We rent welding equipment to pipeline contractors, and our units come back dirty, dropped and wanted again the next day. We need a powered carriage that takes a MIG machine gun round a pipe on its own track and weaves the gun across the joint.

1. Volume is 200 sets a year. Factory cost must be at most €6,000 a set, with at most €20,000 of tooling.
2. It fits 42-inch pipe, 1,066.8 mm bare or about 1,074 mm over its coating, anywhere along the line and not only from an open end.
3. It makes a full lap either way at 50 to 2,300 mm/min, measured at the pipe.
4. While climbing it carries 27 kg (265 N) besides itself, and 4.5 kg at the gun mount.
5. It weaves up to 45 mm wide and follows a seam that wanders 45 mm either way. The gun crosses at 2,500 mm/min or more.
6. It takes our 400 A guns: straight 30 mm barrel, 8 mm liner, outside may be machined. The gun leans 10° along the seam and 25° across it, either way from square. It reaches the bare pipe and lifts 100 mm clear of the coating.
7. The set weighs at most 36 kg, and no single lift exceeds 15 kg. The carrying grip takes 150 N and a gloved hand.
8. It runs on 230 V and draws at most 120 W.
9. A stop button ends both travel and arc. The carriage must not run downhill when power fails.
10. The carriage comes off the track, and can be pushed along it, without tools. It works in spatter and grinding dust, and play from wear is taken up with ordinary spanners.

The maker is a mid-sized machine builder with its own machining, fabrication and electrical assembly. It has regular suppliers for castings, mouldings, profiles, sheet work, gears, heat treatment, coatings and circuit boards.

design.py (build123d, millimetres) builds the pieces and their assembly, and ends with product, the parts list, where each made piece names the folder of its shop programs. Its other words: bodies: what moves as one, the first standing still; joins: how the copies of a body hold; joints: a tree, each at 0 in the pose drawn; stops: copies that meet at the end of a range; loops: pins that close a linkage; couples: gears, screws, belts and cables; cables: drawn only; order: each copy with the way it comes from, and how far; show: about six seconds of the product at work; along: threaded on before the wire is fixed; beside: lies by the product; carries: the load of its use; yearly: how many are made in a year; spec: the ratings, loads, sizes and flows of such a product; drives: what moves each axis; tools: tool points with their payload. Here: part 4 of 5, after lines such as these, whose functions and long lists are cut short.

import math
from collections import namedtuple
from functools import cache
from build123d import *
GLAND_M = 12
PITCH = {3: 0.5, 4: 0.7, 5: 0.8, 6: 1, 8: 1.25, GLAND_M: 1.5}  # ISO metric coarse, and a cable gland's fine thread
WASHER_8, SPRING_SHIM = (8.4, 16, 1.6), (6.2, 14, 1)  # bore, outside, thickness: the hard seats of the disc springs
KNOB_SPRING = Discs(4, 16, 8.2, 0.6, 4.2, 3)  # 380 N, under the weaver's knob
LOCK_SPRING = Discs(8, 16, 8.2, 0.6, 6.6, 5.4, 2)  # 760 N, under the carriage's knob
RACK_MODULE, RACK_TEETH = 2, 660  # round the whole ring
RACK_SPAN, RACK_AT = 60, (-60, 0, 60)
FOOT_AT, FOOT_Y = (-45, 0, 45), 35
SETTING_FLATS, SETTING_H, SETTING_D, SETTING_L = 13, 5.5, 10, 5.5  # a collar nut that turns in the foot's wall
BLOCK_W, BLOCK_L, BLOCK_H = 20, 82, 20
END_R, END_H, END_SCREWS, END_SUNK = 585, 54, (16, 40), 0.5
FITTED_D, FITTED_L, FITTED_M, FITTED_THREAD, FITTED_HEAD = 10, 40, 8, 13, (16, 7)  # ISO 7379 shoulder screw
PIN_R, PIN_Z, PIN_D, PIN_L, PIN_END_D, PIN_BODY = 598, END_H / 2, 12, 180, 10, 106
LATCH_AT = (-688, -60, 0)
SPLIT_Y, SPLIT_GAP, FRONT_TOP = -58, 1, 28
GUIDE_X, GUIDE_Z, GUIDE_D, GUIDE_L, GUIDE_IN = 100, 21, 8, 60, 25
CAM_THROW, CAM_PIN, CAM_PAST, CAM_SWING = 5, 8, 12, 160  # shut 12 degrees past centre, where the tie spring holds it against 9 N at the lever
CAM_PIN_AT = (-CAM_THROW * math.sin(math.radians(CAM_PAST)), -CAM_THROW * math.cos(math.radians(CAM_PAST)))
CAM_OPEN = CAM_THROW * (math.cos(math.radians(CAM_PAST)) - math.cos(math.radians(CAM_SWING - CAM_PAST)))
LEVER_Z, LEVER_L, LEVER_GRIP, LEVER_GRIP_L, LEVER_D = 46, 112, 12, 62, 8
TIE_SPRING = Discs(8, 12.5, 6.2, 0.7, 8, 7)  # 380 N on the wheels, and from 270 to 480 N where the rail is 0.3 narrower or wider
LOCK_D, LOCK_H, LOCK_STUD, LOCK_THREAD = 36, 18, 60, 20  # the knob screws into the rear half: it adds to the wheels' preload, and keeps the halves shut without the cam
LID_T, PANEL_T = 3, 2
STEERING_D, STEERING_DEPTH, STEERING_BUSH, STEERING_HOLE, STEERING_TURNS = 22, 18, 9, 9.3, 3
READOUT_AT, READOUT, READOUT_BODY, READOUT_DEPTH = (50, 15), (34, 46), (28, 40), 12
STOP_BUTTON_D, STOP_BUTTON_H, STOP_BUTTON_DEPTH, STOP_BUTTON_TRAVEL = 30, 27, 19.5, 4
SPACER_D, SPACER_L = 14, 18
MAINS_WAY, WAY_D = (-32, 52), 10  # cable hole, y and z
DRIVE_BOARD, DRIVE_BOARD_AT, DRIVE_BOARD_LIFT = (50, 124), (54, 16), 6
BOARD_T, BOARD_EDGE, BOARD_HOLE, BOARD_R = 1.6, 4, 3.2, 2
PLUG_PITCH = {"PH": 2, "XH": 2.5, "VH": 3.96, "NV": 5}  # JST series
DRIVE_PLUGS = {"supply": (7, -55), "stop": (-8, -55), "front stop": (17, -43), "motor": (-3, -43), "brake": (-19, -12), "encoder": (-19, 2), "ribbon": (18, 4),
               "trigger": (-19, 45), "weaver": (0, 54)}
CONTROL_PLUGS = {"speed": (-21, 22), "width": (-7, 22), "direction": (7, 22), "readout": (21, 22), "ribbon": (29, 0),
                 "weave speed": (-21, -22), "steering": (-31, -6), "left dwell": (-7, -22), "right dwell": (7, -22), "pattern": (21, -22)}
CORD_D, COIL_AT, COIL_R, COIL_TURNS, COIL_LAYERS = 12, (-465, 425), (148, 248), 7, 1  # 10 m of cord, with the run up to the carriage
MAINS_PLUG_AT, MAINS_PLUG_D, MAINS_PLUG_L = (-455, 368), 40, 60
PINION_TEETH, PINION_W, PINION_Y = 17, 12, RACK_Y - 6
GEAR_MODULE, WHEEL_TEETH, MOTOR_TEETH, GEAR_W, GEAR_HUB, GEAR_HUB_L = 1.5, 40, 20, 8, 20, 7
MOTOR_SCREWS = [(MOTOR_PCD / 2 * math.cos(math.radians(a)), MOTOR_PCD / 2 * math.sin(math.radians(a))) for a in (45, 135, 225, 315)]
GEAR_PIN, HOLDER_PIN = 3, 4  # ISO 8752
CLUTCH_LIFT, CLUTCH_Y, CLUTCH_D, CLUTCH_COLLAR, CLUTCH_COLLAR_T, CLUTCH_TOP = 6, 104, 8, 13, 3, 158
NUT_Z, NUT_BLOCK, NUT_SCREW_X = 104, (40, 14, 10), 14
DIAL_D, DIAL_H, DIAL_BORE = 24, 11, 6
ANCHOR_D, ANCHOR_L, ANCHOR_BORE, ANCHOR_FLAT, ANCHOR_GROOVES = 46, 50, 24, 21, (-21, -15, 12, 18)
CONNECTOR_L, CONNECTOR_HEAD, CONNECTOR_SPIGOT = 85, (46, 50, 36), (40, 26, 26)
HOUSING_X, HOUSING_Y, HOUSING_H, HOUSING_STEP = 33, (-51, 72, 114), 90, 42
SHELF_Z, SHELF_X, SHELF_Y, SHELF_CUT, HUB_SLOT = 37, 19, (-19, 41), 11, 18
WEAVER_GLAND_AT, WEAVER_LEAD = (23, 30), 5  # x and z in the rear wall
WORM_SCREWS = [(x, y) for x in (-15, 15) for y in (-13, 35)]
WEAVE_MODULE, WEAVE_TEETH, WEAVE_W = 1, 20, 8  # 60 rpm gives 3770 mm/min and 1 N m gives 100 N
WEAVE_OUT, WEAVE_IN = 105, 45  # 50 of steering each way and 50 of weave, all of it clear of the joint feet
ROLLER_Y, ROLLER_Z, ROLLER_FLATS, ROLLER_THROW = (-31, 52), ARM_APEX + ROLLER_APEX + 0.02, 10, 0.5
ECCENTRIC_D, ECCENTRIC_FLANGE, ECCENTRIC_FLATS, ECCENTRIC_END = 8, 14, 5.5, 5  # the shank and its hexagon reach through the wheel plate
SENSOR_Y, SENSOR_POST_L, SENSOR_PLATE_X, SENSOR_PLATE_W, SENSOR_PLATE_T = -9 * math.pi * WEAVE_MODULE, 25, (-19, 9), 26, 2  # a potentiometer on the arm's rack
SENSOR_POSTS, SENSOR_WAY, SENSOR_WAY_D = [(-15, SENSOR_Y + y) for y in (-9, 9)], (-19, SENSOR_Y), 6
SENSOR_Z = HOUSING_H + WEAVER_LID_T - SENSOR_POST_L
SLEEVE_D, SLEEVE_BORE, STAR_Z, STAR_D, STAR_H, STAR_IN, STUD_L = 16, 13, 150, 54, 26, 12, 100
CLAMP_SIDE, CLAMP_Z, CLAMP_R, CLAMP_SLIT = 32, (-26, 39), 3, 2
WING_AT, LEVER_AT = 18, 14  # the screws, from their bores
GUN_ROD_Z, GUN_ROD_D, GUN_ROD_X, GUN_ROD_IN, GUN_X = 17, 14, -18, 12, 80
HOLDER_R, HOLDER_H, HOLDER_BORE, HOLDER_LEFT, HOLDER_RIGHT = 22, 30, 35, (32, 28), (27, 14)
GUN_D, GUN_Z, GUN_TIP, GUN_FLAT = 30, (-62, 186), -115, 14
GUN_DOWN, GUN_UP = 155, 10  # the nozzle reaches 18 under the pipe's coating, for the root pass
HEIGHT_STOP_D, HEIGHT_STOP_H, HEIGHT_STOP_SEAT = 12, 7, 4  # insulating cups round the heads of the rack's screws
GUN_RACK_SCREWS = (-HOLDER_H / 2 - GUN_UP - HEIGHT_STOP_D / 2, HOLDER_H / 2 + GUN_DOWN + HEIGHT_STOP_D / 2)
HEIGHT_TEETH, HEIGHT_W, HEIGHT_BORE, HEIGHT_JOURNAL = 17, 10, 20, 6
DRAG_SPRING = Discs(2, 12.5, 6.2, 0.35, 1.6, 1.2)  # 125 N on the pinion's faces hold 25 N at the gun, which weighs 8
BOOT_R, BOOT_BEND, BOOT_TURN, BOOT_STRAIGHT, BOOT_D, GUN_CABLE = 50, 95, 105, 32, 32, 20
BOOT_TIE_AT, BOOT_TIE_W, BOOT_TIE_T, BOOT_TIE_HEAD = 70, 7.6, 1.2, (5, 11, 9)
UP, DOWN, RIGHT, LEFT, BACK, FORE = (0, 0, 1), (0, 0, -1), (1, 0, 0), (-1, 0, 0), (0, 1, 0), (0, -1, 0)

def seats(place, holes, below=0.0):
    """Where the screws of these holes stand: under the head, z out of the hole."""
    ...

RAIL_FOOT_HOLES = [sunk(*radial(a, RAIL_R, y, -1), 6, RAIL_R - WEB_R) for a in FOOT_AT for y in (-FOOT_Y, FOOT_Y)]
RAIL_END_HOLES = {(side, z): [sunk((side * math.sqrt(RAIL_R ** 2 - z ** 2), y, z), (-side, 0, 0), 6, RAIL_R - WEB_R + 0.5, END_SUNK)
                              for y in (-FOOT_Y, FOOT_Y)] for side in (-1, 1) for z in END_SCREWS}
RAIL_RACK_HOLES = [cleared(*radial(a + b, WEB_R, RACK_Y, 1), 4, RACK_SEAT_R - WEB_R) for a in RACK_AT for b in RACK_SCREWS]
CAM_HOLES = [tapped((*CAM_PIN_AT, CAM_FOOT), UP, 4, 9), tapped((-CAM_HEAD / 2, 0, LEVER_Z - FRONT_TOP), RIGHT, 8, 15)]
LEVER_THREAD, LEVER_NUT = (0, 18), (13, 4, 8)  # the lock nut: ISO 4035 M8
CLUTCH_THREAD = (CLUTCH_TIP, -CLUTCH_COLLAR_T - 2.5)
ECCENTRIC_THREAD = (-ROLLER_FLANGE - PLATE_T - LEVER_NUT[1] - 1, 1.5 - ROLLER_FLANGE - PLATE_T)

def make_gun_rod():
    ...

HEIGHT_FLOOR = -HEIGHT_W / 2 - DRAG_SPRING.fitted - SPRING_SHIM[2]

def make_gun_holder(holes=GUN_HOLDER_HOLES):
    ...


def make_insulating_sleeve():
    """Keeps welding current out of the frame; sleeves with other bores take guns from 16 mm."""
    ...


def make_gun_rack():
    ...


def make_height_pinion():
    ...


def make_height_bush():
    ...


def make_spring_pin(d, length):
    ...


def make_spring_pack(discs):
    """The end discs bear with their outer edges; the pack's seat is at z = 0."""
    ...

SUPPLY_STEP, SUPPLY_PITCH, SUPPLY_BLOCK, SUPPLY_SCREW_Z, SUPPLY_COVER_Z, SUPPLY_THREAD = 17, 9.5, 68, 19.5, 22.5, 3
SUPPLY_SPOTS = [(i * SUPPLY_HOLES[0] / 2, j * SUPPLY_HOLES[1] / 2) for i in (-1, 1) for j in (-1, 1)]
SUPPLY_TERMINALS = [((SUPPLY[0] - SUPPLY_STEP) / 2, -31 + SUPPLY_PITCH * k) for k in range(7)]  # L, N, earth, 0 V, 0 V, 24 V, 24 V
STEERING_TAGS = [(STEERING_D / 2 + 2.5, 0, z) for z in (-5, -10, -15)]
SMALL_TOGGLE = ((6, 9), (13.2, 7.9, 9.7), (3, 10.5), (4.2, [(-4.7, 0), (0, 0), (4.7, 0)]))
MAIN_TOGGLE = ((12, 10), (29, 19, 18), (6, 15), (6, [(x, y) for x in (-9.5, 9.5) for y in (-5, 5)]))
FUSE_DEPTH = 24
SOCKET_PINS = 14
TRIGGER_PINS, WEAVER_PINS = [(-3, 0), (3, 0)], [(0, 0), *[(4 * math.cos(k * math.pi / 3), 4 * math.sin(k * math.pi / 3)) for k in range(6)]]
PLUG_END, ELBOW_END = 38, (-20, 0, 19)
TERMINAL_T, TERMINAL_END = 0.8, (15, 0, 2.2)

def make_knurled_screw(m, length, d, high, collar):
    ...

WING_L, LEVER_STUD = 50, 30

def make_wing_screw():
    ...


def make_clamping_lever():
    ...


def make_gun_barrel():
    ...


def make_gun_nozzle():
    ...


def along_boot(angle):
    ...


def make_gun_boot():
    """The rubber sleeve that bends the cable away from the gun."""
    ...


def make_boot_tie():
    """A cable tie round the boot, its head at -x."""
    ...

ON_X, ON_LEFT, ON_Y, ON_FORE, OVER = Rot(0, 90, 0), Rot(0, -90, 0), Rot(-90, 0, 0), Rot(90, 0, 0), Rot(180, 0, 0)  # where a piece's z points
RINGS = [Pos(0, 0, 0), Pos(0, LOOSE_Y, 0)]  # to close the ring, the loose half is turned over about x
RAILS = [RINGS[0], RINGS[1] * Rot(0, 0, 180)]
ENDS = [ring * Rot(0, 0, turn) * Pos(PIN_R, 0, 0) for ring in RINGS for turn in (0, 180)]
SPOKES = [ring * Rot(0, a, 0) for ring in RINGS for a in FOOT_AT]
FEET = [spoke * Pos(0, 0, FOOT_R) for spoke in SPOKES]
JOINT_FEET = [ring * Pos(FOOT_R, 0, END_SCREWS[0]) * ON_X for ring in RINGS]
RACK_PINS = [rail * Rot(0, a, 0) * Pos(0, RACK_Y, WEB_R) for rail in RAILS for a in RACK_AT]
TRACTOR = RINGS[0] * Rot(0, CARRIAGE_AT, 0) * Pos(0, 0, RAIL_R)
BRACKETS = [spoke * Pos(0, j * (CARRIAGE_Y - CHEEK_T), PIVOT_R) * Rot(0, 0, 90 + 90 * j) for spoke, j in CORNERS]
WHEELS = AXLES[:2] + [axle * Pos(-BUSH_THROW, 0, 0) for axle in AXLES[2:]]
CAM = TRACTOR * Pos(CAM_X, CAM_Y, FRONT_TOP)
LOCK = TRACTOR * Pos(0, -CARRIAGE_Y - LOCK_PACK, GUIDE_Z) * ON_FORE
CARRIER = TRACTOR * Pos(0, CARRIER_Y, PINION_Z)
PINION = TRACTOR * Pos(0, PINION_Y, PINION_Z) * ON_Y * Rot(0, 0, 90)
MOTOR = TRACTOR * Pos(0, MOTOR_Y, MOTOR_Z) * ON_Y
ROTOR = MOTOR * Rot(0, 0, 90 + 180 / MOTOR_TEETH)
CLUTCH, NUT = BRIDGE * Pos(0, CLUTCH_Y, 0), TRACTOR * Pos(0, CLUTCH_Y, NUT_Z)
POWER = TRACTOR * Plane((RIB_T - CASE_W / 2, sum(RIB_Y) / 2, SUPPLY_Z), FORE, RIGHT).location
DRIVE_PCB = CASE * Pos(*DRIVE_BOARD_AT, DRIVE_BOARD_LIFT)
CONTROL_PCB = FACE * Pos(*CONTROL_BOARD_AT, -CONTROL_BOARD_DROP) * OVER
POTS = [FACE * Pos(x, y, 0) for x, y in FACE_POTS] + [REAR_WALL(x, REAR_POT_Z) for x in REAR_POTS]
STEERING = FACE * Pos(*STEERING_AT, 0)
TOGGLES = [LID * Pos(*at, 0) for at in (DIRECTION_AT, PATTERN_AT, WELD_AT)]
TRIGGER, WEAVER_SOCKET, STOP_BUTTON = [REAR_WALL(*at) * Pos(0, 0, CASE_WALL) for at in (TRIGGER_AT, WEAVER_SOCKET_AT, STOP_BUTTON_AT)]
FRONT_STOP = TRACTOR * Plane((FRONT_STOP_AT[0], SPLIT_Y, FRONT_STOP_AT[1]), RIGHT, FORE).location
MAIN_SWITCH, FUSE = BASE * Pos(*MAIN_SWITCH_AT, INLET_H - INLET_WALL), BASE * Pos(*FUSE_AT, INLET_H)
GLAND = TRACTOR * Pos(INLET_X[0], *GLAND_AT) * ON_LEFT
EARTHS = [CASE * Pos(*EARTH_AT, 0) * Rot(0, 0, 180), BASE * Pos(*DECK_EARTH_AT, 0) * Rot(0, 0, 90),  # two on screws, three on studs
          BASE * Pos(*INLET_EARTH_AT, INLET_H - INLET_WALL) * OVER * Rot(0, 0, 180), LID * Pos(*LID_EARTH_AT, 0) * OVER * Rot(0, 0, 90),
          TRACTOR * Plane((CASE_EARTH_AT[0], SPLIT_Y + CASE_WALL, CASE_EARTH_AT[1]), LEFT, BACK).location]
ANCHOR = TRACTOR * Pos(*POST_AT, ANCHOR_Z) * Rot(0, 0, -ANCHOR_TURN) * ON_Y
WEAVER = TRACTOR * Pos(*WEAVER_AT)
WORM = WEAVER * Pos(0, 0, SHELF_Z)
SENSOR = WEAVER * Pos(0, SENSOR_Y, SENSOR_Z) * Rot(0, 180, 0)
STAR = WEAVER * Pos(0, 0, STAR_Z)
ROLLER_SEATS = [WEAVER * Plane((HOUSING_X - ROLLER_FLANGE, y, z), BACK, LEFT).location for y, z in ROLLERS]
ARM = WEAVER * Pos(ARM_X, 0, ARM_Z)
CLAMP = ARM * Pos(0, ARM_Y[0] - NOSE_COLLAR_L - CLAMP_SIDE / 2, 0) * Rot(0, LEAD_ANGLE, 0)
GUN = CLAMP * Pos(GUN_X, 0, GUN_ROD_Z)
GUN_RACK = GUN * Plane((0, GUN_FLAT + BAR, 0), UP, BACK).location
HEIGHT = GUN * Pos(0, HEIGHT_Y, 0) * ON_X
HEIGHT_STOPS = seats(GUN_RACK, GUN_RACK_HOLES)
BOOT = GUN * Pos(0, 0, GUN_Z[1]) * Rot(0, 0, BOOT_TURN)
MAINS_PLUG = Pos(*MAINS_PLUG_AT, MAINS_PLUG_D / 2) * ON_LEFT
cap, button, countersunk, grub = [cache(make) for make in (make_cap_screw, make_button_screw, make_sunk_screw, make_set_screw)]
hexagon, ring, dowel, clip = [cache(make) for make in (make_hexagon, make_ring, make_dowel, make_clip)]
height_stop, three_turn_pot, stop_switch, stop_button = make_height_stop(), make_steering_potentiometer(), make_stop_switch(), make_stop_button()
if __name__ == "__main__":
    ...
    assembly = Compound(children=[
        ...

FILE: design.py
        CLAMP * Pos(-CLAMP_SIDE / 2 - SPACER_L, 0, -WING_AT) * ON_LEFT * make_wing_screw(),  # Wing screw-1
        CLAMP * Pos(0, -CLAMP_SIDE / 2, GUN_ROD_Z + LEVER_AT) * ON_FORE * Rot(0, 0, 192) * make_clamping_lever(),  # Clamping lever-1
        CLAMP * Pos(0, 0, GUN_ROD_Z) * ON_X * make_gun_rod(),  # Gun rod-1
        GUN * make_gun_holder(),  # Gun holder-1
        GUN * Pos(GUN_ROD_IN / 2 - HOLDER_LEFT[0], 0, -HOLDER_H / 2) * make_spring_pin(HOLDER_PIN, HOLDER_H),  # Holder pin-1
        GUN * make_insulating_sleeve(),  # Insulating sleeve-1
        GUN * ON_X * Pos(0, 0, GUN_D / 2 + 16) * make_knurled_screw(6, 16, 18, 9, 3),  # Gun screw-1
        HEIGHT * Rot(0, 0, -90) * make_height_pinion(),  # Height pinion-1
        HEIGHT * make_height_bush(),  # Height bush-1
        HEIGHT * Pos(0, 0, HEIGHT_FLOOR) * ring(*SPRING_SHIM),  # Drag shim-1
        HEIGHT * Pos(0, 0, HEIGHT_FLOOR + SPRING_SHIM[2]) * make_spring_pack(DRAG_SPRING),  # Drag spring-1
        GUN * make_gun_barrel(),  # Gun barrel-1
        GUN * make_gun_nozzle(),  # Gun nozzle-1
        BOOT * make_gun_boot(),  # Gun boot-1
        BOOT * along_boot(BOOT_TIE_AT) * make_boot_tie(),  # Boot tie-1
        GUN_RACK * make_gun_rack(),  # Gun rack-1
        *[place * height_stop for place in HEIGHT_STOPS],  # Height stop
        *[place * Pos(0, 0, HEIGHT_STOP_H - HEIGHT_STOP_SEAT) * cap(3, 16) for place in HEIGHT_STOPS],  # Gun rack screw
    ])


# ================================================================ product
def spot(place, x=0.0, y=0.0, z=0.0):
    return [round(c, 3) for c in (place * Pos(x, y, z)).position]


def heading(place, way=UP):
    return [round(c, 6) for c in (place * Pos(*way)).position - place.position]


def some(name, last, first=1):
    return [f"{name}-{k}" for k in range(first, last + 1)]


def one(*names):
    return [f"{name}-1" for name in names]


def thread(male, d, pitch, start, end):
    return {"male": male, "d": d, "pitch": pitch, "from": list(start), "to": list(end)}


def axial(male, d, pitch, z0, z1, at=(0, 0)):
    return thread(male, d, pitch, (*at, z0), (*at, z1))


def made(name, material, finish, *threads, folder=None):
    return {name: {"folder": folder or name.lower().replace(" ", "_"), "material": material, "finish": finish, **({"threads": list(threads)} if threads else {})}}


def unit(name, bought, material, finish, grams, *threads, **more):
    return {name: {"bought": bought, "material": material, "finish": finish, "grams": grams, **({"threads": list(threads)} if threads else {}), **more}}


def spring_pack(name, series, discs, newtons, grams):
    nested = "nested in pairs, " if discs.nested == 2 else ""
    bought = f"pack of {discs.count} disc springs DIN 2093 {series}, {discs.outside} x {discs.bore} x {discs.thick}, {nested}{discs.free} free, {newtons} N at {discs.fitted}"
    return unit(name, bought, "spring steel 51CrV4", DARK, grams, flexible=True)


def joint(name, kind, on, moves, place, way=UP, **more):
    return {"name": name, "type": kind, "on": on, "moves": moves, "at": spot(place), "axis": heading(place, way), **more}


def put(copies, place=None, way=UP, travel=30):
    copies = [copies] if isinstance(copies, str) else copies
    return {"put": copies, "from": heading(place, way), "travel": travel} if place else {"put": copies}


def each(name, places, way=UP, travel=30, first=1):
    return [put(f"{name}-{k}", place, way, travel) for k, place in enumerate(places, first)]


def group(name, steps_, place=None, way=UP, travel=30):
    return [{"group": name, "steps": steps_}, put("@" + name, place, way, travel)]


def cable(d, finish, *points):
    """points: (body, place, point, direction)."""
    return {"d": d, "finish": finish, "through": [[body, spot(place, *at), heading(place, way)] for body, place, at, way in points]}


ALU, EXTRUDED, SHEET_ALU, C45, STAINLESS = "aluminium 6061-T6", "aluminium 6063-T6", "aluminium 5052-H32", "steel C45", "stainless steel 303"
BRIGHT, BLACK, DARK, GREY, PLASTIC, STEEL = "aluminium", "#0c0c0d paint", "blackened steel", "#55534f paint", "black plastic", "stainless steel"
BLACK_ANODISED, GREY_ANODISED = "#0c0c0d anodised", "#55534f anodised"
TRAVEL_MOTOR = "planetary gear motor 42 mm, 24 V 2.8 A, 60 rpm, 5 N m, keyed shaft, with spring-applied brake and encoder"
WEAVE_MOTOR = "worm gear motor 58 x 40, 24 V 0.6 A, 60 rpm, 1 N m, with encoder"
V_WHEEL, ARM_WHEEL = "V guide wheel 30 x 10 x 11, 90 degree ridge, sealed double-row bearing", "V guide wheel 22 x 8 x 9, 90 degree groove, sealed double-row angular-contact bearing"
POT, GUN_NAME, LATCH = "panel potentiometer 10k linear, M7 bush, 6 mm D shaft", "MIG machine gun 400 A, barrel 30 mm, with cable and connector", "adjustable draw latch with T handle"
STEERING_POT = "three-turn wirewound panel potentiometer 10k, M9 bush, 6 mm D shaft"
POWER_SUPPLY, STOP_UNIT = "enclosed power supply 24 V 108 W, 4.5 A, 129 x 97 x 30, with terminal cover", "emergency stop button 16 mm, short body, 30 mm head, twist release, 1 NC"
SHIM, DOWEL_6 = "hardened shim washer 6.2 x 14 x 1", "hardened dowel pin 6 m6 x 40, steel, ISO 8734"
# The feet's screws are threaded to the head. The supply's screws enter it by 2: its thin chassis takes no more than 3.
STANDARD = {
    "Rack screw": "ISO7380 M4x12", "Foot screw": "ISO10642 M6x90", "Joint foot screw": "ISO10642 M6x90", "End screw": "ISO10642 M6x25",
    "Pin set screw": "ISO4026 M5x16", "Bracket screw": "ISO7380 M6x20", "Cam screw": "ISO7380 M4x8",
    "Base bolt": "ISO4762 M6x16", "Case screw": "ISO10642 M4x16", "Rod screw": "ISO10642 M5x16", "Travel motor screw": "ISO10642 M4x12",
    "Gear set screw": "ISO4026 M4x4", "Clutch nut screw": "ISO7380 M4x25", "Bridge screw": "ISO4762 M5x12", "Clutch clip": "DIN6799 6",
    "Dial set screw": "ISO4026 M4x8", "Cover screw": "ISO4762 M4x16", "Supply screw": "ISO10642 M3x8", "Board screw": "ISO7380 M3x6",
    "Lid screw": "ISO7380 M4x12", "Face screw": "ISO7380 M3x6", "Inlet bolt": "ISO4762 M4x16", "Long guard screw": "ISO7380 M5x30", "Guard screw": "ISO7380 M5x10",
    "Handle screw": "ISO7380 M6x16", "Post screw": "ISO4762 M8x100", "Weaver bolt": "ISO4762 M5x20", "Long weaver bolt": "ISO4762 M5x50",
    "Weave motor screw": "ISO4762 M4x10", "Hub set screw": "ISO4026 M4x5", "Weaver lid screw": "ISO7380 M4x12", "Tower screw": "ISO4762 M4x10",
    "Plate screw": "ISO7380 M4x16", "Roller screw": "ISO7380 M4x20", "Arm rack screw": "ISO10642 M4x20", "Arm stop": "ISO4762 M4x10",
    "Gun rack screw": "ISO4762 M3x16", "Nose screw": "ISO7380 M8x55", "Tube screw": "ISO4762 M5x25", "Hood screw": "ISO7380 M3x8", "Sensor screw": "ISO7380 M3x6",
    "Knob washer": "ISO7089 M8"}
STANDARD_BRIGHT = {
    "Lock nut": "ISO4032 M6", "Wheel bolt": "ISO4017 M6x30", "Front bearing outer ring": "BEARING 6901", "Front bearing inner ring": "BEARING 6901",
    "Lever nut": "ISO4035 M8", "Eccentric nut": "ISO4035 M8", "Bearing outer ring": "BEARING 6900", "Bearing inner ring": "BEARING 6900",
    "Earth screw": "ISO7380 M4x8", "Earth stud": "STUD M4x12", "Earth nut": "ISO4032 M4", "Lid standoff": "STANDOFF M3x12", "Clutch stud": "ROD M8x100", "Sensor standoff": "STANDOFF M3x25"}
PIECES = [
    made("Half ring", ALU, BRIGHT), made("Loose half ring", ALU, BRIGHT), made("Rack", C45, "#4a4642 phosphate"), made("Foot block", ALU, BLACK_ANODISED, *[axial(False, 6, 1, 0, -BLOCK_H, (0, y)) for y in (-FOOT_Y, FOOT_Y)]),
    made("Foot", EXTRUDED, BRIGHT), made("Joint foot", EXTRUDED, BRIGHT), made("End block", ALU, BRIGHT), made("Joint pin", STAINLESS, STEEL),
    made("Keyed end block", ALU, BRIGHT), made("Setting nut", "free-cutting steel 11SMnPb30", "zinc steel", axial(False, 6, 1, -SETTING_L, SETTING_H)),
    made("Rear half", ALU, BLACK_ANODISED), made("Front half", ALU, BLACK_ANODISED), made("Wheel bracket", ALU, BLACK_ANODISED),
    made("Wheel bush", STAINLESS, STEEL), made("Wheel eccentric", STAINLESS, STEEL), made("Tie bar", C45, DARK),
    made("Cam", "case-hardening steel 16MnCr5", "#55534f phosphate", thread(False, 8, 1.25, CAM_HOLES[1].at, (3, 0, LEVER_Z - FRONT_TOP))),
    made("Cam lever", "alloy steel 42CrMo4", DARK, axial(True, 8, 1.25, *LEVER_THREAD)),
    made("Drive base", ALU, BLACK_ANODISED), made("Drive case", EXTRUDED, BLACK), made("Case lid", SHEET_ALU, BLACK), made("Control face", SHEET_ALU, "#f5d90f paint"),
    made("Guard plate", SHEET_ALU, BLACK), made("Handle", ALU, BLACK_ANODISED), made("Guard spacer", ALU, BRIGHT, folder="spacer"), made("Clamp spacer", ALU, BLACK_ANODISED, folder="spacer"),
    made("Inlet box", ALU, BLACK), made("Drive board", "FR4", "green plastic"), made("Control board", "FR4", "green plastic"),
    made("Carrier", ALU, BRIGHT), made("Bearing tube", ALU, BRIGHT), made("Pinion shaft", "alloy steel 42CrMo4", DARK), made("Gear wheel", C45, DARK),
    made("Motor gear", C45, DARK), made("Guide rod", STAINLESS, STEEL), made("Clutch bridge", ALU, BRIGHT),
    made("Clutch screw", STAINLESS, STEEL, axial(True, 8, 1.25, *CLUTCH_THREAD)),
    made("Clutch nut", "brass C360", "brass", axial(False, 8, 1.25, NUT_BLOCK[2] / 2, -NUT_BLOCK[2] / 2)), made("Gear cover", ALU, BLACK_ANODISED),
    made("Anchor post", ALU, BLACK_ANODISED),
    made("Anchor clamp", ALU, GREY_ANODISED, thread(False, 8, 1.25, (0, ANCHOR_FLAT, 0), (0, ANCHOR_BORE / 2, 0))),
    made("Weaver housing", ALU, BLACK_ANODISED), made("Wheel plate", ALU, BLACK_ANODISED), made("Weaver lid", SHEET_ALU, BLACK_ANODISED), made("Clutch tower", ALU, BLACK_ANODISED),
    made("Clutch hub", C45, DARK), made("Weave pinion", C45, DARK), made("Clutch sleeve", C45, DARK), made("Weaver arm", ALU, BLACK_ANODISED), made("Arm rack", C45, DARK),
    made("Roller bush", STAINLESS, STEEL), made("Roller eccentric", STAINLESS, STEEL, axial(True, ECCENTRIC_D, PITCH[ECCENTRIC_D], *ECCENTRIC_THREAD, (ROLLER_THROW, 0))), made("Arm nose", C45, DARK), made("Cross clamp", ALU, BLACK_ANODISED),
    made("Gun rod", STAINLESS, STEEL), made("Gun holder", ALU, GREY_ANODISED), made("Insulating sleeve", "phenolic laminate", "#4a3524 plastic"),
    made("Gun rack", "phenolic laminate", "#2a211a plastic"), made("Height pinion", C45, DARK), made("Height bush", "brass C360", "brass"),
    made("Height stop", "phenolic laminate", "#2a211a plastic"), made("Hood cap", SHEET_ALU, BRIGHT), made("Wiper", "felt", "grey felt"), made("Sensor plate", SHEET_ALU, BRIGHT),
    *[{name: {"bought": size, "finish": DARK}} for name, size in STANDARD.items()],
    *[{name: {"bought": size}} for name, size in STANDARD_BRIGHT.items()],
    unit("Draw latch", LATCH, "steel", "zinc steel", 330), unit("Latch grip", LATCH, "PVC", "#8e1f18 plastic", 20),
    unit("Guide wheel", V_WHEEL, "bearing steel 100Cr6", "steel", 30), unit("Guide wheel race", V_WHEEL, "bearing steel 100Cr6", "steel", 8),
    unit("Arm wheel", ARM_WHEEL, "bearing steel 100Cr6", "steel", 14), unit("Arm wheel race", ARM_WHEEL, "bearing steel 100Cr6", "steel", 3),
    unit("Joint bolt", "socket shoulder screw 10 x 40, M8, to ISO 7379", "steel", DARK, 38, axial(True, FITTED_M, PITCH[FITTED_M], 0, FITTED_THREAD)),
    unit("Guide pin", "hardened dowel pin 8 m6 x 60, steel, ISO 8734", "hardened steel, 60 HRC", "ground steel", 23.7),
    *[unit(name, DOWEL_6, "hardened steel, 60 HRC", "ground steel", 8.9) for name in ("Cam stop", "Tie pin")],
    spring_pack("Tie spring", "A", TIE_SPRING, 380, 4.1), spring_pack("Knob spring", "B", KNOB_SPRING, 380, 2.8), spring_pack("Lock spring", "B", LOCK_SPRING, 760, 5.6), spring_pack("Drag spring", "C", DRAG_SPRING, 125, 0.5),
    *[unit(name, SHIM, "spring steel", "steel", 1) for name in ("Tie shim", "Drag shim")],
    unit("Foot circlip", "shaft circlip DIN 471 10 x 1, groove 9.6 x 1.1", "spring steel", DARK, 0.43, flexible=True),
    unit("Rack pin", "spring pin 4 x 12, rolled steel, to ISO 8752", "spring steel", DARK, 0.7),
    *[unit(name, "large washer M4, 12 x 1, to ISO 7093", "steel", "zinc steel", 0.8) for name in ("Cam washer", "Roller washer")],
    unit("Gear pin", "spring pin 3 x 20, rolled steel, to ISO 8752", "spring steel", DARK, 0.7),
    unit("Holder pin", "spring pin 4 x 30, rolled steel, to ISO 8752", "spring steel", DARK, 1.8),
    unit("Earth lock washer", "spring lock washer M4, DIN 127 B, 4.1 x 7.6 x 0.9", "steel", "zinc steel", 0.2),
    unit("Wheel shim", "shim washer 6 x 14 x 1, stainless", "stainless steel 304", STEEL, 1),
    unit("Adjusting knob", "knurled knob 36, M8x60 stud", "PA6", PLASTIC, 38, axial(True, 8, 1.25, 0, -LOCK_STUD)),
    unit("Travel gearbox", TRAVEL_MOTOR, "steel", "steel", 350, *[axial(False, 4, 0.7, 0, -8, at) for at in MOTOR_SCREWS]),
    unit("Travel motor", TRAVEL_MOTOR, "steel", "zinc steel", 340), unit("Travel brake", TRAVEL_MOTOR, "steel", DARK, 130),
    unit("Travel encoder", TRAVEL_MOTOR, "PA6", PLASTIC, 12), unit("Travel output shaft", TRAVEL_MOTOR, "steel", "steel", 12),
    unit("Weave gearbox", WEAVE_MOTOR, "zinc", "zinc", 230, *[axial(False, 4, 0.7, 0, -6, at) for at in WORM_SCREWS]),
    unit("Weave motor", WEAVE_MOTOR, "steel", "zinc steel", 160), unit("Weave encoder", WEAVE_MOTOR, "PA6", PLASTIC, 8), unit("Weave output shaft", WEAVE_MOTOR, "steel", "steel", 19),
    unit("Dial knob", "fluted knob 24, bore 6, for an M4 set screw", "aluminium", BLACK, 12, thread(False, 4, 0.7, (DIAL_D / 2, 0, 4), (DIAL_BORE / 2, 0, 4))),
    unit("Power supply", POWER_SUPPLY, "aluminium", BRIGHT, 340, *[axial(False, 3, 0.5, 0, SUPPLY_THREAD, at) for at in SUPPLY_SPOTS]),
    unit("Terminal cover", POWER_SUPPLY, "PC V0", "clear", 2),
    unit("Earth terminal", "insulated ring terminal M4, 2.5 mm2", "copper", "tin", 1),
    unit("Gap pad", "soft self-adhesive thermal gap pad 16 x 16 x 7, 6 W/mK", "silicone rubber", "grey rubber", 5),
    unit("Board standoff", "brass board pillar M3, 6 high, male and female", "brass", "brass", 1.4, axial(True, 3, 0.5, 0, -6), axial(False, 3, 0.5, DRIVE_BOARD_LIFT, 0.8)),
    unit("Readout", "snap-in LED readout, 4 digits, two-wire serial, 5 V 80 mA", "ABS", "#26221a plastic", 14),
    unit("Potentiometer", POT, "steel", "zinc steel", 6.5, axial(True, 7, 0.75, 0, 7)), unit("Potentiometer shaft", POT, "aluminium", BRIGHT, 1.6),
    unit("Potentiometer nut", "panel nut M7 x 0.75", "steel", "zinc steel", 0.7, axial(False, 7, 0.75, 0, 2)),
    *[unit(name, STEERING_POT, "PBT-GF30", "blue plastic", 16, axial(True, STEERING_BUSH, 0.75, 0, 7)) for name in ("Steering potentiometer", "Arm potentiometer")],
    *[unit(name, STEERING_POT, "stainless steel 303", STEEL, 4) for name in ("Steering shaft", "Sensor shaft")],
    *[unit(name, "panel nut M9 x 0.75", "steel", "zinc steel", 0.9, axial(False, STEERING_BUSH, 0.75, 0, 1.8)) for name in ("Steering nut", "Sensor nut")],
    unit("Sensor pinion", "moulded spur gear, module 1, 20 teeth, 8 wide, push fit on a 6 mm D shaft", "acetal (POM)", "white plastic", 3),
    unit("Stop switch", STOP_UNIT, "PA6", "yellow plastic", 12, axial(True, 16, 1, 0, -9)), unit("Stop button", STOP_UNIT, "PA6", "red plastic", 6),
    unit("Control knob", "push-on pointer knob 16 for a 6 mm D shaft", "ABS", PLASTIC, 2.5),
    unit("Direction switch", "toggle switch M6, on-off-on, SPDT, 3 A 250 V", "PA6", GREY, 4.5, axial(True, 6, 0.75, 0, SMALL_TOGGLE[0][1])),
    unit("Pattern switch", "toggle switch M6, on-off-on, SPDT, 3 A 250 V", "PA6", GREY, 4.5, axial(True, 6, 0.75, 0, SMALL_TOGGLE[0][1])),
    unit("Weld switch", "toggle switch M6, on-on, SPDT, 3 A 250 V", "PA6", GREY, 4.5, axial(True, 6, 0.75, 0, SMALL_TOGGLE[0][1])),
    unit("Switch nut", "panel nut M6 x 0.75", "steel", DARK, 0.4, axial(False, 6, 0.75, 0, 2)),
    unit("Main switch", "two-pole mains toggle switch 10 A 250 V, M12 bush", "bakelite", GREY, 25, axial(True, 12, 1, 0, MAIN_TOGGLE[0][1])),
    unit("Main switch nut", "panel nut M12 x 1", "steel", DARK, 1.2, axial(False, 12, 1, 0, 2.5)),
    unit("Fuse holder", "panel fuse holder 5 x 20, 250 V, with a T2A fuse", "PBT-GF30", PLASTIC, 7, axial(True, 12, 1, 0, -10)),
    unit("Fuse holder nut", "panel nut M12 x 1", "steel", DARK, 1.2, axial(False, 12, 1, 0, 2.5)),
    unit("Cord gland", "nylon dome gland M20 x 1.5 for a 12 mm cord", "PA6", PLASTIC, 9, axial(True, 20, 1.5, 0, -9)),
    unit("Mains plug", "heavy-duty earthed mains plug 16 A 250 V for a 12 mm cord", "PA6", PLASTIC, 70),
    unit("Gland nut", "gland locknut M20 x 1.5, nylon", "PA6", PLASTIC, 1.5, axial(False, 20, 1.5, 0, 5)),
    unit("Trigger socket", "round panel socket M16, 2 pins, 125 V 7 A", "zinc", "nickel", 9, axial(True, 16, 1, 0, -11), axial(True, 15.5, 1, 2, 8)),
    unit("Socket nut", "panel nut M16 x 1", "steel", "nickel", 2.5, axial(False, 16, 1, 0, 3)),
    unit("Trigger plug", "round cable plug M16, 2 pins, 125 V 7 A", "zinc", "nickel", 16, axial(False, 15.5, 1, 2.5, 8)),
    unit("Mains grommet", "rubber grommet, hole 10, bore 7, wall 6", "rubber", "black rubber", 0.6),
    unit("Weaver socket", "round panel socket M16, 7 pins, 125 V 4 A", "zinc", "nickel", 10, axial(True, 16, 1, 0, -11), axial(True, 15.5, 1, 2, 8)),
    unit("Weaver plug", "round angled cable plug M16, 7 pins, 125 V 4 A", "zinc", "nickel", 22, axial(False, 15.5, 1, 2.5, 8)),
    unit("Weaver gland", "nylon dome gland M12 x 1.5 for a 5 mm lead", "PA6", PLASTIC, 4, axial(True, GLAND_M, PITCH[GLAND_M], 0, -8)),
    unit("Boot tie", "cable tie 7.6 wide, heat-stabilised", "PA6", PLASTIC, 2),
    unit("Anchor screw", "knurled thumb screw M6 x 16, head 20", "steel", DARK, 14, axial(True, 6, 1, 0, -16)),
    unit("Gun screw", "knurled thumb screw M6 x 16, head 18, glass-filled PPS", "PPS-GF40", PLASTIC, 3, axial(True, 6, 1, 0, -16)),
    unit("Star knob", "star knob 54, M8 threaded bush", "PA6-GF30", PLASTIC, 28, axial(False, 8, 1.25, 0, STAR_IN + 3)),
    unit("Tower bush", "sintered bronze bush 16 x 20 x 12", "sintered bronze", "bronze", 9),
    unit("Wing screw", "wing screw M6 x 50", "steel", DARK, 18, axial(True, 6, 1, 0, -WING_L)),
    unit("Clamping lever", "ratchet clamp lever, 63 long, M6 x 30 stud", "zinc", BLACK, 68, axial(True, 6, 1, 0, -LEVER_STUD)),
    unit("Gun barrel", GUN_NAME, "brass", GREY, 620, *[thread(False, 3, 0.5, (0, GUN_FLAT, z), (0, GUN_FLAT - 5.5, z)) for z in GUN_RACK_SCREWS]),
    unit("Gun nozzle", GUN_NAME, "copper", "#3d3028 paint", 90), unit("Gun boot", GUN_NAME, "rubber", "black rubber", 60),
    unit("Gun connector", "insulated gun cable connector 400 A with gas and trigger ports", "brass", GREY, 380),
    unit("Connector head", "insulated gun cable connector 400 A with gas and trigger ports", "aluminium", BRIGHT, 210)]

KNOBS = ["travel speed", "weave width", "weave speed", "left dwell", "right dwell"]
WHEEL_SET = lambda a, b: [f"{name}-{k}" for name in ("Wheel bracket", "Bracket screw", "Guide wheel race", "Wheel shim", "Wheel bolt") for k in (a, b)]
BODIES = {
    "ring": one("Half ring"),
    "loose half": ["Loose half ring-1", "Joint foot-2", *[copy for name, count in (
        ("Rack", 3), ("Rack screw", 12), ("Foot block", 3), ("Foot screw", 6), ("Foot", 3), ("Joint foot screw", 2), ("End block", 1), ("End screw", 6),
        ("Keyed end block", 1), ("Rack pin", 3), ("Joint pin", 2), ("Pin set screw", 2), ("Joint bolt", 2)) for copy in some(name, 2 * count, count + 1)],
        *[copy for name in ("Setting nut", "Lock nut", "Foot circlip") for copy in some(name, 12, 7) + some(name, 16, 15)]],
    "latch": one("Draw latch", "Latch grip"),
    "carriage": [
        *one("Rear half", "Tie bar", "Drive base", "Drive case", "Clutch bridge", "Gear cover", "Power supply", "Terminal cover", "Gap pad", "Drive board", "Steering potentiometer", "Steering nut",
             "Control board", "Case lid", "Control face", "Readout", "Direction switch", "Pattern switch", "Weld switch", "Trigger socket", "Trigger plug", "Inlet box",
             "Main switch", "Main switch nut", "Fuse holder", "Fuse holder nut", "Cord gland", "Gland nut", "Mains grommet", "Handle", "Anchor post",
             "Post screw", "Anchor clamp", "Anchor screw", "Gun connector", "Connector head", "Weaver housing", "Long weaver bolt", "Weave gearbox", "Weave motor",
             "Weave encoder", "Weaver lid", "Clutch tower", "Tower bush", "Wheel plate", "Tie shim", "Tie spring", "Tie pin", "Wiper",
             "Weaver socket", "Weaver plug", "Weaver gland", "Sensor plate", "Arm potentiometer", "Sensor nut"), *WHEEL_SET(1, 2),
        *[copy for count, names in (
            (2, ("Guide pin", "Wheel bush", "Guide rod", "Rod screw", "Bridge screw", "Cover screw", "Earth screw", "Sensor standoff", "Sensor screw", "Inlet bolt", "Guard plate", "Guard spacer",
                 "Long guard screw", "Guard screw", "Handle screw", "Weaver bolt", "Roller bush", "Roller eccentric", "Eccentric nut", "Stop switch")), (3, ("Tower screw", "Switch nut", "Earth stud", "Earth nut")),
            (4, ("Socket nut", "Base bolt", "Case screw", "Supply screw", "Board standoff", "Lid standoff", "Lid screw", "Face screw", "Weave motor screw", "Weaver lid screw", "Plate screw",
                 "Arm wheel race", "Roller washer", "Roller screw")), (5, ("Potentiometer", "Potentiometer nut", "Earth terminal", "Earth lock washer")), (8, ("Board screw",))) for name in names for copy in some(name, count)]],
    "front half": [*one("Front half"), *WHEEL_SET(3, 4), *some("Wheel eccentric", 2), *some("Cam stop", 2)],
    "cam": one("Cam", "Cam lever", "Lever nut", "Cam washer", "Cam screw"),
    "adjusting knob": [*one("Adjusting knob", "Lock spring"), *some("Knob washer", 2)],
    "stop button": one("Stop button"),
    "front stop button": ["Stop button-2"],
    **{f"wheel {k}": [f"Guide wheel-{k}"] for k in (1, 2, 3, 4)},
    "carrier": [*one("Carrier", "Bearing tube", "Travel gearbox", "Travel motor", "Travel brake", "Travel encoder", "Clutch nut", "Hood cap", "Front bearing outer ring", "Bearing outer ring"),
                *some("Tube screw", 4), *some("Hood screw", 2), *some("Travel motor screw", 4), *some("Clutch nut screw", 2)],
    "clutch knob": one("Clutch screw", "Clutch clip", "Dial knob", "Dial set screw"),
    "pinion": one("Pinion shaft", "Gear wheel", "Gear pin", "Front bearing inner ring", "Bearing inner ring"),
    "travel motor": one("Travel output shaft", "Motor gear", "Gear set screw"),
    **{f"{name} knob": [f"Potentiometer shaft-{k}", f"Control knob-{k}"] for k, name in enumerate(KNOBS, 1)},
    "steering knob": ["Steering shaft-1", "Control knob-6"],
    "weave pinion": [*one("Weave output shaft", "Clutch hub", "Hub set screw", "Weave pinion", "Clutch sleeve", "Clutch stud"), "Knob spring-1", *some("Knob washer", 4, 3)],
    "sensor pinion": one("Sensor shaft", "Sensor pinion"),
    "star knob": one("Star knob"),
    **{f"arm wheel {k}": [f"Arm wheel-{k}"] for k in (1, 2, 3, 4)},
    "arm": [*one("Weaver arm", "Arm rack", "Arm nose", "Nose screw"), *some("Arm rack screw", 2), *some("Arm stop", 2)],
    "cross clamp": one("Cross clamp", "Clamp spacer", "Wing screw", "Clamping lever"),
    "gun holder": one("Gun rod", "Gun holder", "Holder pin", "Insulating sleeve", "Gun screw", "Height bush", "Drag shim", "Drag spring"),
    "height knob": ["Height pinion-1", "Dial knob-2", "Dial set screw-2"],
    "gun": [*one("Gun barrel", "Gun nozzle", "Gun boot", "Boot tie", "Gun rack"), *some("Height stop", 2), *some("Gun rack screw", 2)]}

CLUTCH_TURN = 360 * CLUTCH_LIFT / PITCH[CLUTCH_D]
HEIGHT_FEED = math.pi * WEAVE_MODULE * HEIGHT_TEETH / 360  # mm a degree
TRAVEL_RATIO = RACK_TEETH / PINION_TEETH * WHEEL_TEETH / MOTOR_TEETH
WEAVE_TURN = 360 / (math.pi * WEAVE_MODULE * WEAVE_TEETH)  # degrees a mm
UNLOCKED = {"adjusting knob": 360 * math.ceil(CAM_OPEN / PITCH[8])}
JOINTS = [
    joint("travel", "hinge", "ring", "carriage", RINGS[0], BACK, range=[-360, 360]),  # a lap each way on the closed ring, as far as the cables reach
    joint("weave", "slide", "carriage", "arm", ARM, BACK, range=[-WEAVE_OUT, WEAVE_IN]),  # the gun stands 165 to 315 from the rail's middle; the joint feet end at 150
    joint("lead angle", "hinge", "arm", "cross clamp", CLAMP, BACK, holds_by=["Cross clamp-1", "Arm nose-1"]),  # no stop: the gun's cable ends it; a girth weld takes 15 either side of square
    joint("work angle", "hinge", "cross clamp", "gun holder", GUN, RIGHT, range=[-103, 221], holds_by=["Cross clamp-1", "Gun rod-1"]),
    joint("gun height", "slide", "gun holder", "gun", GUN, range=[-GUN_DOWN, GUN_UP], holds_by=["Gun screw-1", "Gun barrel-1"]),
    joint("height knob", "hinge", "gun holder", "height knob", HEIGHT, range=[-GUN_UP / HEIGHT_FEED, GUN_DOWN / HEIGHT_FEED], holds_by=["Drag spring-1", "Height pinion-1"]),
    joint("opening", "slide", "carriage", "front half", TRACTOR * Pos(0, SPLIT_Y, GUIDE_Z), FORE, range=[-CAM_PIN_AT[1] - CAM_THROW, CAM_OPEN], after=UNLOCKED),
    joint("cam", "hinge", "front half", "cam", CAM, range=[0, CAM_SWING], after=UNLOCKED, holds_by=["Cam lever-1", "Cam stop-1"]),  # past centre, the tie spring presses it on its stop
    joint("adjusting knob", "screw", "carriage", "adjusting knob", LOCK, range=[0, 14 * 360], pitch=PITCH[8], comes_out=True),
    joint("stop", "slide", "carriage", "stop button", STOP_BUTTON, DOWN, range=[0, STOP_BUTTON_TRAVEL]),
    joint("front stop", "slide", "carriage", "front stop button", FRONT_STOP, DOWN, range=[0, STOP_BUTTON_TRAVEL]),
    *[joint(f"wheel {k}", "hinge", "carriage" if k < 3 else "front half", f"wheel {k}", place) for k, place in enumerate(WHEELS, 1)],
    joint("clutch knob", "hinge", "carriage", "clutch knob", CLUTCH, range=[0, CLUTCH_TURN]),
    joint("clutch", "slide", "carriage", "carrier", CARRIER, range=[0, CLUTCH_LIFT]),
    joint("pinion", "hinge", "carrier", "pinion", PINION),
    joint("travel motor", "hinge", "carrier", "travel motor", MOTOR),
    joint("weave pinion", "hinge", "carriage", "weave pinion", WORM),
    joint("weave clutch", "screw", "weave pinion", "star knob", STAR, range=[0, 360 * STAR_IN / PITCH[8]], pitch=PITCH[8], comes_out=True),
    joint("sensor pinion", "hinge", "carriage", "sensor pinion", SENSOR, DOWN, range=[WEAVE_TURN * (WEAVE_IN - WEAVE_OUT) / 2 + k * 180 * STEERING_TURNS for k in (-1, 1)]),
    *[joint(f"arm wheel {k}", "hinge", "carriage", f"arm wheel {k}", place) for k, place in enumerate(ROLLER_SEATS, 1)],
    *[joint(name, "hinge", "carriage", f"{name} knob", place, range=[-150, 150]) for name, place in zip(KNOBS, POTS)],
    joint("steering", "hinge", "carriage", "steering knob", STEERING, range=[-180 * STEERING_TURNS, 180 * STEERING_TURNS]),
    joint("loose half", "slide", "ring", "loose half", RINGS[1], FORE, range=[0, 200], loose=True),
    joint("latch", "slide", "ring", "latch", Pos(*LATCH_AT), LEFT, range=[0, 200], loose=True)]


def half_ring_steps(n):
    """n: 0 for the half that carries the tractor, 1 for the loose one."""
    rail, half, order = RAILS[n], RINGS[n], [put(("Half ring-1", "Loose half ring-1")[n])]
    order += each("Rack", [rail * Rot(0, a, 0) for a in RACK_AT], first=3 * n + 1) + each("Rack pin", RACK_PINS[3 * n:3 * n + 3], DOWN, first=3 * n + 1)
    order += each("Rack screw", seats(rail, RAIL_RACK_HOLES), first=12 * n + 1)
    for k, block in enumerate(("End block", "Keyed end block"), 2 * n + 1):
        end = ENDS[k - 1]
        order += group(f"end {k}", [put(f"{block}-{n + 1}"), put(f"Joint pin-{k}", end, BACK, PIN_L), put(f"Pin set screw-{k}", end),
                                    put(f"Joint bolt-{k}", end, UP, 40)], end, DOWN, 110)
    order += each("End screw", [place for key in RAIL_END_HOLES if key != (1, END_SCREWS[0]) for place in seats(half, RAIL_END_HOLES[key])], first=6 * n + 1)
    order += each("Foot block", SPOKES[3 * n:3 * n + 3], DOWN, first=3 * n + 1) + each("Foot screw", seats(half, RAIL_FOOT_HOLES), travel=100, first=6 * n + 1)
    order += [put(some("Joint foot screw", 2 * n + 2, 2 * n + 1), half, RIGHT, 110)]
    for k, name, place in [(k, f"Foot-{k}", FEET[k - 1]) for k in range(3 * n + 1, 3 * n + 4)] + [(len(FEET) + n + 1, f"Joint foot-{n + 1}", JOINT_FEET[n])]:
        lock_nuts, setting_nuts, circlips = [some(piece, 2 * k, 2 * k - 1) for piece in ("Lock nut", "Setting nut", "Foot circlip")]
        order += [put(copies, place, DOWN, 40) for copies in (lock_nuts, setting_nuts, name, circlips)]
    return order


def wheel_steps(k):
    place, bush = WHEELS[k - 1], f"Wheel bush-{k}" if k < 3 else f"Wheel eccentric-{k - 2}"
    return [*group(f"wheel set {k}", [put(f"Wheel bracket-{k}"), put(f"Wheel shim-{k}", place, DOWN), put([f"Guide wheel-{k}", f"Guide wheel race-{k}"], place, DOWN),
                                      put(bush, place, DOWN), put(f"Wheel bolt-{k}", place, DOWN, 40)], place, DOWN, 40), put(f"Bracket screw-{k}", BRACKETS[k - 1], FORE)]


def pot_steps(k):
    place = POTS[k - 1]
    return [put([f"Potentiometer-{k}", f"Potentiometer shaft-{k}"], place, DOWN, 22), put(f"Potentiometer nut-{k}", place), put(f"Control knob-{k}", place)]


def earth_steps(k):
    """k: 1 on the base, 2 on the deck, 3 in the inlet box, 4 in the lid, 5 in the case."""
    place = EARTHS[k - 1]
    lug = [put(f"Earth terminal-{k}", place), put(f"Earth lock washer-{k}", place)]
    return [*lug, put(f"Earth screw-{k}", place)] if k < 3 else [put(f"Earth stud-{k - 2}", place, DOWN, 15), *lug, put(f"Earth nut-{k - 2}", place)]


def fit(*rows):
    """Steps on the tractor: (copies, from which side[, how far])."""
    return [put(row[0], TRACTOR, *row[1:]) for row in rows]


SHAFT_STEPS = [put("Pinion shaft-1"), *fit((one("Front bearing outer ring", "Front bearing inner ring"), BACK, 110))]
CARRIER_STEPS = [put("Carrier-1"), *fit(("Bearing tube-1", FORE), (some("Tube screw", 4), BACK)), *group("shaft", SHAFT_STEPS, TRACTOR, FORE, 120), *fit(
    (one("Bearing outer ring", "Bearing inner ring"), BACK), ("Hood cap-1", FORE), (some("Hood screw", 2), FORE),
    (one("Travel gearbox", "Travel motor", "Travel brake", "Travel encoder", "Travel output shaft"), FORE, 40), (some("Travel motor screw", 4), BACK),
    ("Gear wheel-1", BACK), ("Gear pin-1", DOWN), ("Motor gear-1", BACK), ("Clutch nut-1", BACK), (some("Clutch nut screw", 2), BACK))]
CARRIER_STEPS.insert(-2, put("Gear set screw-1", ROTOR, RIGHT, 10))
CASE_STEPS = [
    put("Drive case-1"), *pot_steps(3), *pot_steps(4), *pot_steps(5), *earth_steps(5),
    *fit(("Trigger socket-1", BACK), ("Weaver socket-1", BACK), (some("Socket nut", 2), FORE, 20), (one("Power supply", "Terminal cover"), RIGHT, 10), (some("Supply screw", 4), LEFT),
         (one("Stop switch", "Stop button"), BACK), ("Socket nut-3", FORE, 20), (["Stop switch-2", "Stop button-2"], FORE), ("Socket nut-4", BACK, 20))]
LID_STEPS = [
    put("Case lid-1"), *earth_steps(4), *fit((some("Lid standoff", 4), UP), ("Control face-1", UP), (some("Face screw", 4), UP), ("Readout-1", UP)), *pot_steps(1), *pot_steps(2),
    *fit((one("Steering potentiometer", "Steering shaft"), DOWN), ("Steering nut-1", UP), ("Control knob-6", UP),
         (one("Direction switch", "Pattern switch", "Weld switch"), DOWN), (some("Switch nut", 3), UP), ("Control board-1", DOWN), (some("Board screw", 8, 5), DOWN))]
DRIVE_STEPS = [
    put("Drive base-1"), *earth_steps(1), *fit((some("Guide rod", 2), UP), (some("Rod screw", 2), DOWN),
                                               (some("Board standoff", 4), UP), ("Gap pad-1", UP), ("Drive board-1", UP), (some("Board screw", 4), UP)),
    *group("carrier", CARRIER_STEPS, TRACTOR, UP, 140), *fit(("Gear cover-1", DOWN, 50), (some("Cover screw", 2), UP)),
    *group("bridge", [put("Clutch bridge-1"), *fit(("Clutch screw-1", DOWN, 50), ("Clutch clip-1", LEFT, 15))], TRACTOR), *fit((some("Bridge screw", 2), UP))]
PLATE_STEPS = [put("Wheel plate-1"), *[step for k, bush in enumerate(some("Roller bush", 2) + some("Roller eccentric", 2), 1) for step in fit(
    (bush, LEFT), *([(f"Eccentric nut-{k - 2}", RIGHT)] if k > 2 else []), ([f"Arm wheel-{k}", f"Arm wheel race-{k}"], LEFT), (f"Roller washer-{k}", LEFT), (f"Roller screw-{k}", LEFT))],
    *group("arm", [put("Weaver arm-1"), *fit(("Arm rack-1", LEFT), (some("Arm rack screw", 2), RIGHT), ("Arm nose-1", FORE), ("Nose screw-1", FORE, 60), ("Arm stop-1", RIGHT))], TRACTOR, FORE, 240),
    *fit(("Arm stop-2", RIGHT))]
SENSOR_STEPS = [put("Sensor plate-1"), *fit((one("Arm potentiometer", "Sensor shaft"), UP), ("Sensor nut-1", DOWN), ("Sensor pinion-1", DOWN))]
WEAVER_LID_STEPS = [put("Weaver lid-1"), *fit((some("Sensor standoff", 2), UP)), *group("sensor", SENSOR_STEPS, TRACTOR, DOWN), *fit((some("Sensor screw", 2), DOWN))]

WEAVER_STEPS = [
    put("Weaver housing-1"), *fit(("Weaver gland-1", BACK), (one("Weave gearbox", "Weave motor", "Weave encoder", "Weave output shaft"), RIGHT, 60), (some("Weave motor screw", 4), UP, 60),
                                  ("Clutch hub-1", UP, 60), ("Hub set screw-1", RIGHT, 40), ("Weave pinion-1", UP, 50), ("Clutch stud-1", UP, 40)),
    *group("weaver lid", WEAVER_LID_STEPS, TRACTOR, UP, 120), *fit((some("Weaver lid screw", 4), UP)), *group("wheel plate", PLATE_STEPS, TRACTOR, RIGHT), *fit((some("Plate screw", 4), RIGHT)),
    *group("tower", [put("Clutch tower-1"), *fit(("Tower bush-1", UP))], TRACTOR, UP, 80), *fit((some("Tower screw", 3), UP), ("Clutch sleeve-1", UP, 110),
                                                                                                       ("Knob washer-4", UP), ("Knob spring-1", UP), ("Knob washer-3", UP), ("Star knob-1", UP))]
INLET_STEPS = [put("Inlet box-1"), *earth_steps(3), *fit(
    ("Cord gland-1", LEFT), ("Gland nut-1", RIGHT, 10), ("Main switch-1", DOWN, 60), ("Main switch nut-1", UP), ("Fuse holder-1", UP, 40), ("Fuse holder nut-1", DOWN, 40))]
ANCHOR_STEPS = [put("Anchor clamp-1"), put(one("Gun connector", "Connector head"), ANCHOR, UP, 60), put("Anchor screw-1", ANCHOR, LEFT)]
TRACTOR_STEPS = [
    put("Rear half-1"), *fit((some("Guide pin", 2), FORE), ("Tie bar-1", DOWN), ("Tie shim-1", UP), ("Tie spring-1", UP), ("Tie pin-1", FORE, 45), ("Wiper-1", UP)), *earth_steps(2),
    *group("drive", [*DRIVE_STEPS, *group("case", CASE_STEPS, TRACTOR, UP, 130), *fit((some("Case screw", 4), DOWN))], TRACTOR, UP, 60), *fit((some("Base bolt", 4), DOWN)),
    *group("inlet", INLET_STEPS, TRACTOR, UP, 130), *fit((some("Inlet bolt", 2), DOWN), ("Mains grommet-1", RIGHT, 10)),
    *group("lid", LID_STEPS, TRACTOR), *fit((some("Lid screw", 4), UP), ("Dial knob-1", UP), ("Dial set screw-1", RIGHT, 12)),
    *fit((some("Guard spacer", 2), LEFT), ("Guard plate-1", LEFT), (some("Long guard screw", 2), LEFT, 40), ("Handle-1", UP), ("Handle screw-1", LEFT),
         ("Guard plate-2", RIGHT), (some("Guard screw", 2), RIGHT), ("Handle screw-2", RIGHT), ("Trigger plug-1", BACK)),
    *group("weaver", WEAVER_STEPS, TRACTOR, RIGHT, 80), *fit((some("Weaver bolt", 2), DOWN), ("Long weaver bolt-1", UP, 60), ("Weaver plug-1", BACK)),
    *fit(("Anchor post-1", UP)), *group("anchor", ANCHOR_STEPS, TRACTOR, UP, 60), *fit(("Post screw-1", DOWN, 110)), *wheel_steps(1), *wheel_steps(2)]
FRONT_STEPS = [put("Front half-1"), *fit((some("Cam stop", 2), UP)), *wheel_steps(3), *wheel_steps(4)]
LOCK_STEPS = [put("Adjusting knob-1"), *fit(("Knob washer-1", BACK, 70), ("Lock spring-1", BACK, 70), ("Knob washer-2", BACK, 70))]
GUN_STEPS = [
    put("Gun holder-1"), put("Gun rod-1", GUN, LEFT), put("Holder pin-1", GUN, UP, 40), put("Insulating sleeve-1", GUN, UP, 40),
    *group("gun", [put(one("Gun barrel", "Gun nozzle", "Gun boot")), {"put": ["Boot tie-1"], "in_place": "tied"}, *[put(copy, GUN, BACK) for copy in ("Gun rack-1", "Height stop-2", "Gun rack screw-2")]], GUN, UP, 140),
    put("Height stop-1", GUN, BACK), put("Gun rack screw-1", GUN, BACK), put("Drag shim-1", GUN, RIGHT), put("Drag spring-1", GUN, RIGHT),
    put("Height pinion-1", GUN, RIGHT, 50), put("Height bush-1", GUN, RIGHT), put("Dial knob-2", GUN, RIGHT), put("Dial set screw-2", GUN, DOWN, 12), put("Gun screw-1", GUN, RIGHT)]
MOUNT_STEPS = [put("Cross clamp-1"), put("Clamp spacer-1", CLAMP, LEFT), put("Wing screw-1", CLAMP, LEFT, 60), put("Clamping lever-1", CLAMP, FORE, 40), *group("gun holder", GUN_STEPS, CLAMP, RIGHT, 40)]
ORDER = [
    *half_ring_steps(0), {"group": "tractor", "steps": TRACTOR_STEPS}, {"put": ["@tractor"], "path": [heading(TRACTOR, (0, 5, 0)), heading(TRACTOR, (0, 0, 120))]},
    *group("front half", FRONT_STEPS, TRACTOR, FORE, 45), *group("cam", [put("Cam lever-1"), put("Lever nut-1", CAM, RIGHT), put("Cam-1", CAM, RIGHT)], TRACTOR), *fit(("Cam washer-1", DOWN), ("Cam screw-1", DOWN)),
    *group("adjusting knob", LOCK_STEPS, TRACTOR, FORE, 70), *group("gun mount", MOUNT_STEPS, TRACTOR, FORE, 40), *group("loose half", half_ring_steps(1), RINGS[1], FORE, 200), put(one("Draw latch", "Latch grip"), RINGS[0], LEFT, 100),
    put("Mains plug-1", RINGS[0], BACK, 100)]


def wire(d, finish, *points):
    """A lead inside the tractor: (point, direction) in the tractor's frame; a third word names a body other than the carriage."""
    return cable(d, finish, *[(body[0] if body else "carriage", TRACTOR, at, way) for at, way, *body in points])


def local(place, *at):
    return spot(TRACTOR.inverse() * place, *at)


def coil():
    points, count = [], COIL_TURNS * COIL_LAYERS * 6
    for k in range(count + 1):
        layer, part = divmod(min(k, count - 1) / 6 / COIL_TURNS, 1)
        r = COIL_R[1] - 2 * layer - (COIL_R[1] - COIL_R[0] - 4 * layer) * (1 - part if layer % 2 else part)
        turn = Pos(*COIL_AT, CORD_D / 2 + (COIL_LAYERS - 1 - layer) * CORD_D) * Rot(0, 0, 180 + 60 * k)
        points.append(("ring", turn, (r, 0, 0), BACK))
    return [*points, ("ring", MAINS_PLUG, (0, 0, MAINS_PLUG_L), DOWN)]


DRIVE_PLUG = {name: local(DRIVE_PCB, x, y, BOARD_T) for name, (x, y) in DRIVE_PLUGS.items()}
CONTROL_PLUG = {name: local(CONTROL_PCB, x, y, BOARD_T) for name, (x, y) in CONTROL_PLUGS.items()}
TERMINAL = [local(POWER, x, y, SUPPLY_SCREW_Z) for x, y in SUPPLY_TERMINALS]
SWITCH_TAG = [local(MAIN_SWITCH, x, y, -MAIN_TOGGLE[1][2] - MAIN_TOGGLE[3][0]) for x, y in MAIN_TOGGLE[3][1]]
EARTH_TAG = [local(place, *TERMINAL_END) for place in EARTHS]
WORLD = Location()


def control_leads(name, place, tags, way, spread, *via, series="PH"):
    """A wire from each tag to its pin in the control board's plug; on the way they lie side by side along `spread`."""
    x, y = CONTROL_PLUGS[name]
    shifts = [k - (len(tags) - 1) / 2 for k in range(len(tags))]
    pins = [(x, y + PLUG_PITCH[series] * k) if name == "steering" else (x + PLUG_PITCH[series] * k, y) for k in shifts]
    return [wire(1.1, finish, (local(place, *tag), way), *[(tuple(Vector(at) + Vector(spread) * 1.3 * k), to) for at, to in via], (local(CONTROL_PCB, *pin, BOARD_T), UP))
            for tag, pin, k, finish in zip(tags, pins, shifts, ("black plastic", "yellow plastic", "red plastic", "white plastic"))]


def trigger_lead(side, pin, *start):
    """One of the trigger's two wires: over the motor and under its carrier to the socket."""
    return wire(1.5, "grey plastic", *start, ((0, 60 + side, 108), LEFT), ((-35, 60 + side, 75), (-0.3, 0, -1)),
                *[((-48, y, 40 + side), BACK) for y in (79, 91)], ((-44 - side, 102, 52), UP), (pin, UP))


def stop_lead(side, tag):
    """One of the stop button's two wires: between supply and carrier, and over the motor to the drive board."""
    return wire(1.5, "red plastic", (local(STOP_BUTTON, *tag), (-1, 0, side)), *[((-48, y, 102 + 4 * side), FORE) for y in (93, 79)], ((0, 66 + side, 112), RIGHT),
                ((58 + side, 30, 90), (0, -1, -0.2)), (local(DRIVE_PCB * Pos(*DRIVE_PLUGS["stop"]), PLUG_PITCH["XH"] * side, 0, BOARD_T), DOWN))


def sensor_lead(k, finish):
    """One of the arm potentiometer's three wires: down through the shelf, and along the floor to the gland."""
    way, side = SENSOR_WAY[1] + 1.3 * k, 28 + 1.3 * k
    return cable(1.1, finish, ("carriage", SENSOR, STEERING_TAGS[1 + k], RIGHT), *[("carriage", WEAVER, at, to) for at, to in (
        ((SENSOR_PLATE_X[0] - 2, way, SENSOR_Z - 2), DOWN), ((SENSOR_WAY[0], way, SHELF_Z), DOWN), ((5, way, 12), RIGHT), ((side, -8, 10), BACK), ((side, 70, 10), BACK),
        ((WEAVER_GLAND_AT[0] + 1.3 * k, HOUSING_Y[2] - 8, WEAVER_GLAND_AT[1]), BACK))])


TOGGLE_TAGS = [(x, y, -SMALL_TOGGLE[1][2] - SMALL_TOGGLE[3][0]) for x, y in SMALL_TOGGLE[3][1]]
WELD_TAG, SOCKET_PIN = [local(TOGGLES[2], *tag) for tag in TOGGLE_TAGS], [local(TRIGGER, x, y, -SOCKET_PINS) for x, y in TRIGGER_PINS]
RELAY_PIN = [local(DRIVE_PCB * Pos(*DRIVE_PLUGS["trigger"]), 0, side * PLUG_PITCH["PH"] / 2, BOARD_T) for side in (1, -1)]
READOUT_TAGS = [(READOUT_AT[0], READOUT_AT[1] + y, PANEL_T - READOUT_DEPTH) for y in (-3, -1, 1, 3)]
CABLES = [
    # 750 long: it hangs in a loop, and reaches with the weaver right out and the gun raised and tilted by 45 degrees
    cable(GUN_CABLE, "#4b4640 rubber", ("gun", BOOT * along_boot(BOOT_BEND), (0, 0, 0), UP), ("carriage", TRACTOR, (270, -42, 280), (0.69, 0.45, -0.57)), ("carriage", TRACTOR, (400, 95, 125), (-0.2, 0.9, -0.4)),
          ("carriage", TRACTOR, (280, 185, 110), (-1, 0, 0.2)), ("carriage", ANCHOR, (CONNECTOR_SPIGOT[2], 0, CONNECTOR_SPIGOT[0]), LEFT)),
    cable(9, "black rubber", ("carriage", TRIGGER, (0, 0, PLUG_END), UP), ("carriage", TRACTOR, (10, 225, 110), (0.75, 0.55, 0.35)),
          ("carriage", ANCHOR, (-CONNECTOR_HEAD[0] / 2, 0, CONNECTOR_L + CONNECTOR_HEAD[1] - 12), RIGHT)),
    cable(CORD_D, "black rubber", ("carriage", GLAND, (0, 0, -9), UP), ("carriage", GLAND, (0, 0, 19), UP), ("carriage", WORLD, (-120, 74, 679), (-0.50, 0.73, -0.46)),
          ("ring", WORLD, (-211, 219, 554), (-0.45, 0.65, -0.62)), ("ring", WORLD, (-335, 390, 374), (-0.50, 0.58, -0.65)), ("ring", WORLD, (-508, 550, 164), (-0.73, 0.27, -0.62)), *coil()),
    wire(2.2, "brown plastic", (local(GLAND, 0, 2, -9), RIGHT), ((-116, -2, 39), (0, -1, -0.4)), (local(FUSE, 3, 0, -FUSE_DEPTH - 5), (0, -1, 0.8))),
    wire(2.2, "brown plastic", (local(FUSE, -3, 0, -FUSE_DEPTH - 5), (-0.3, 1, -0.8)), ((-121, 8, 36), BACK), (SWITCH_TAG[0], (0, 1, 1))),
    wire(2.2, "blue plastic", (local(GLAND, 0, -2, -9), RIGHT), ((-114, 28, 36), (0, 1, -0.2)), (SWITCH_TAG[1], (-0.5, 0.6, 0.8))),
    *[wire(2.2, finish, (SWITCH_TAG[2 + k], (0, -1, -0.8)), ((-101 + 4 * k, 8, 38), FORE), ((-99, -24 + 2 * k, 50), (0, -1, 0.3)), ((-90, MAINS_WAY[0] - 1.5 + 3 * k, MAINS_WAY[1] + 1), RIGHT),
           ((-80, MAINS_WAY[0] - 1.5 + 3 * k, MAINS_WAY[1] + 1), RIGHT), ((-68, -40 + 4 * k, 85), UP), (TERMINAL[k], (0, 1, 0))) for k, finish in enumerate(("brown plastic", "blue plastic"))],
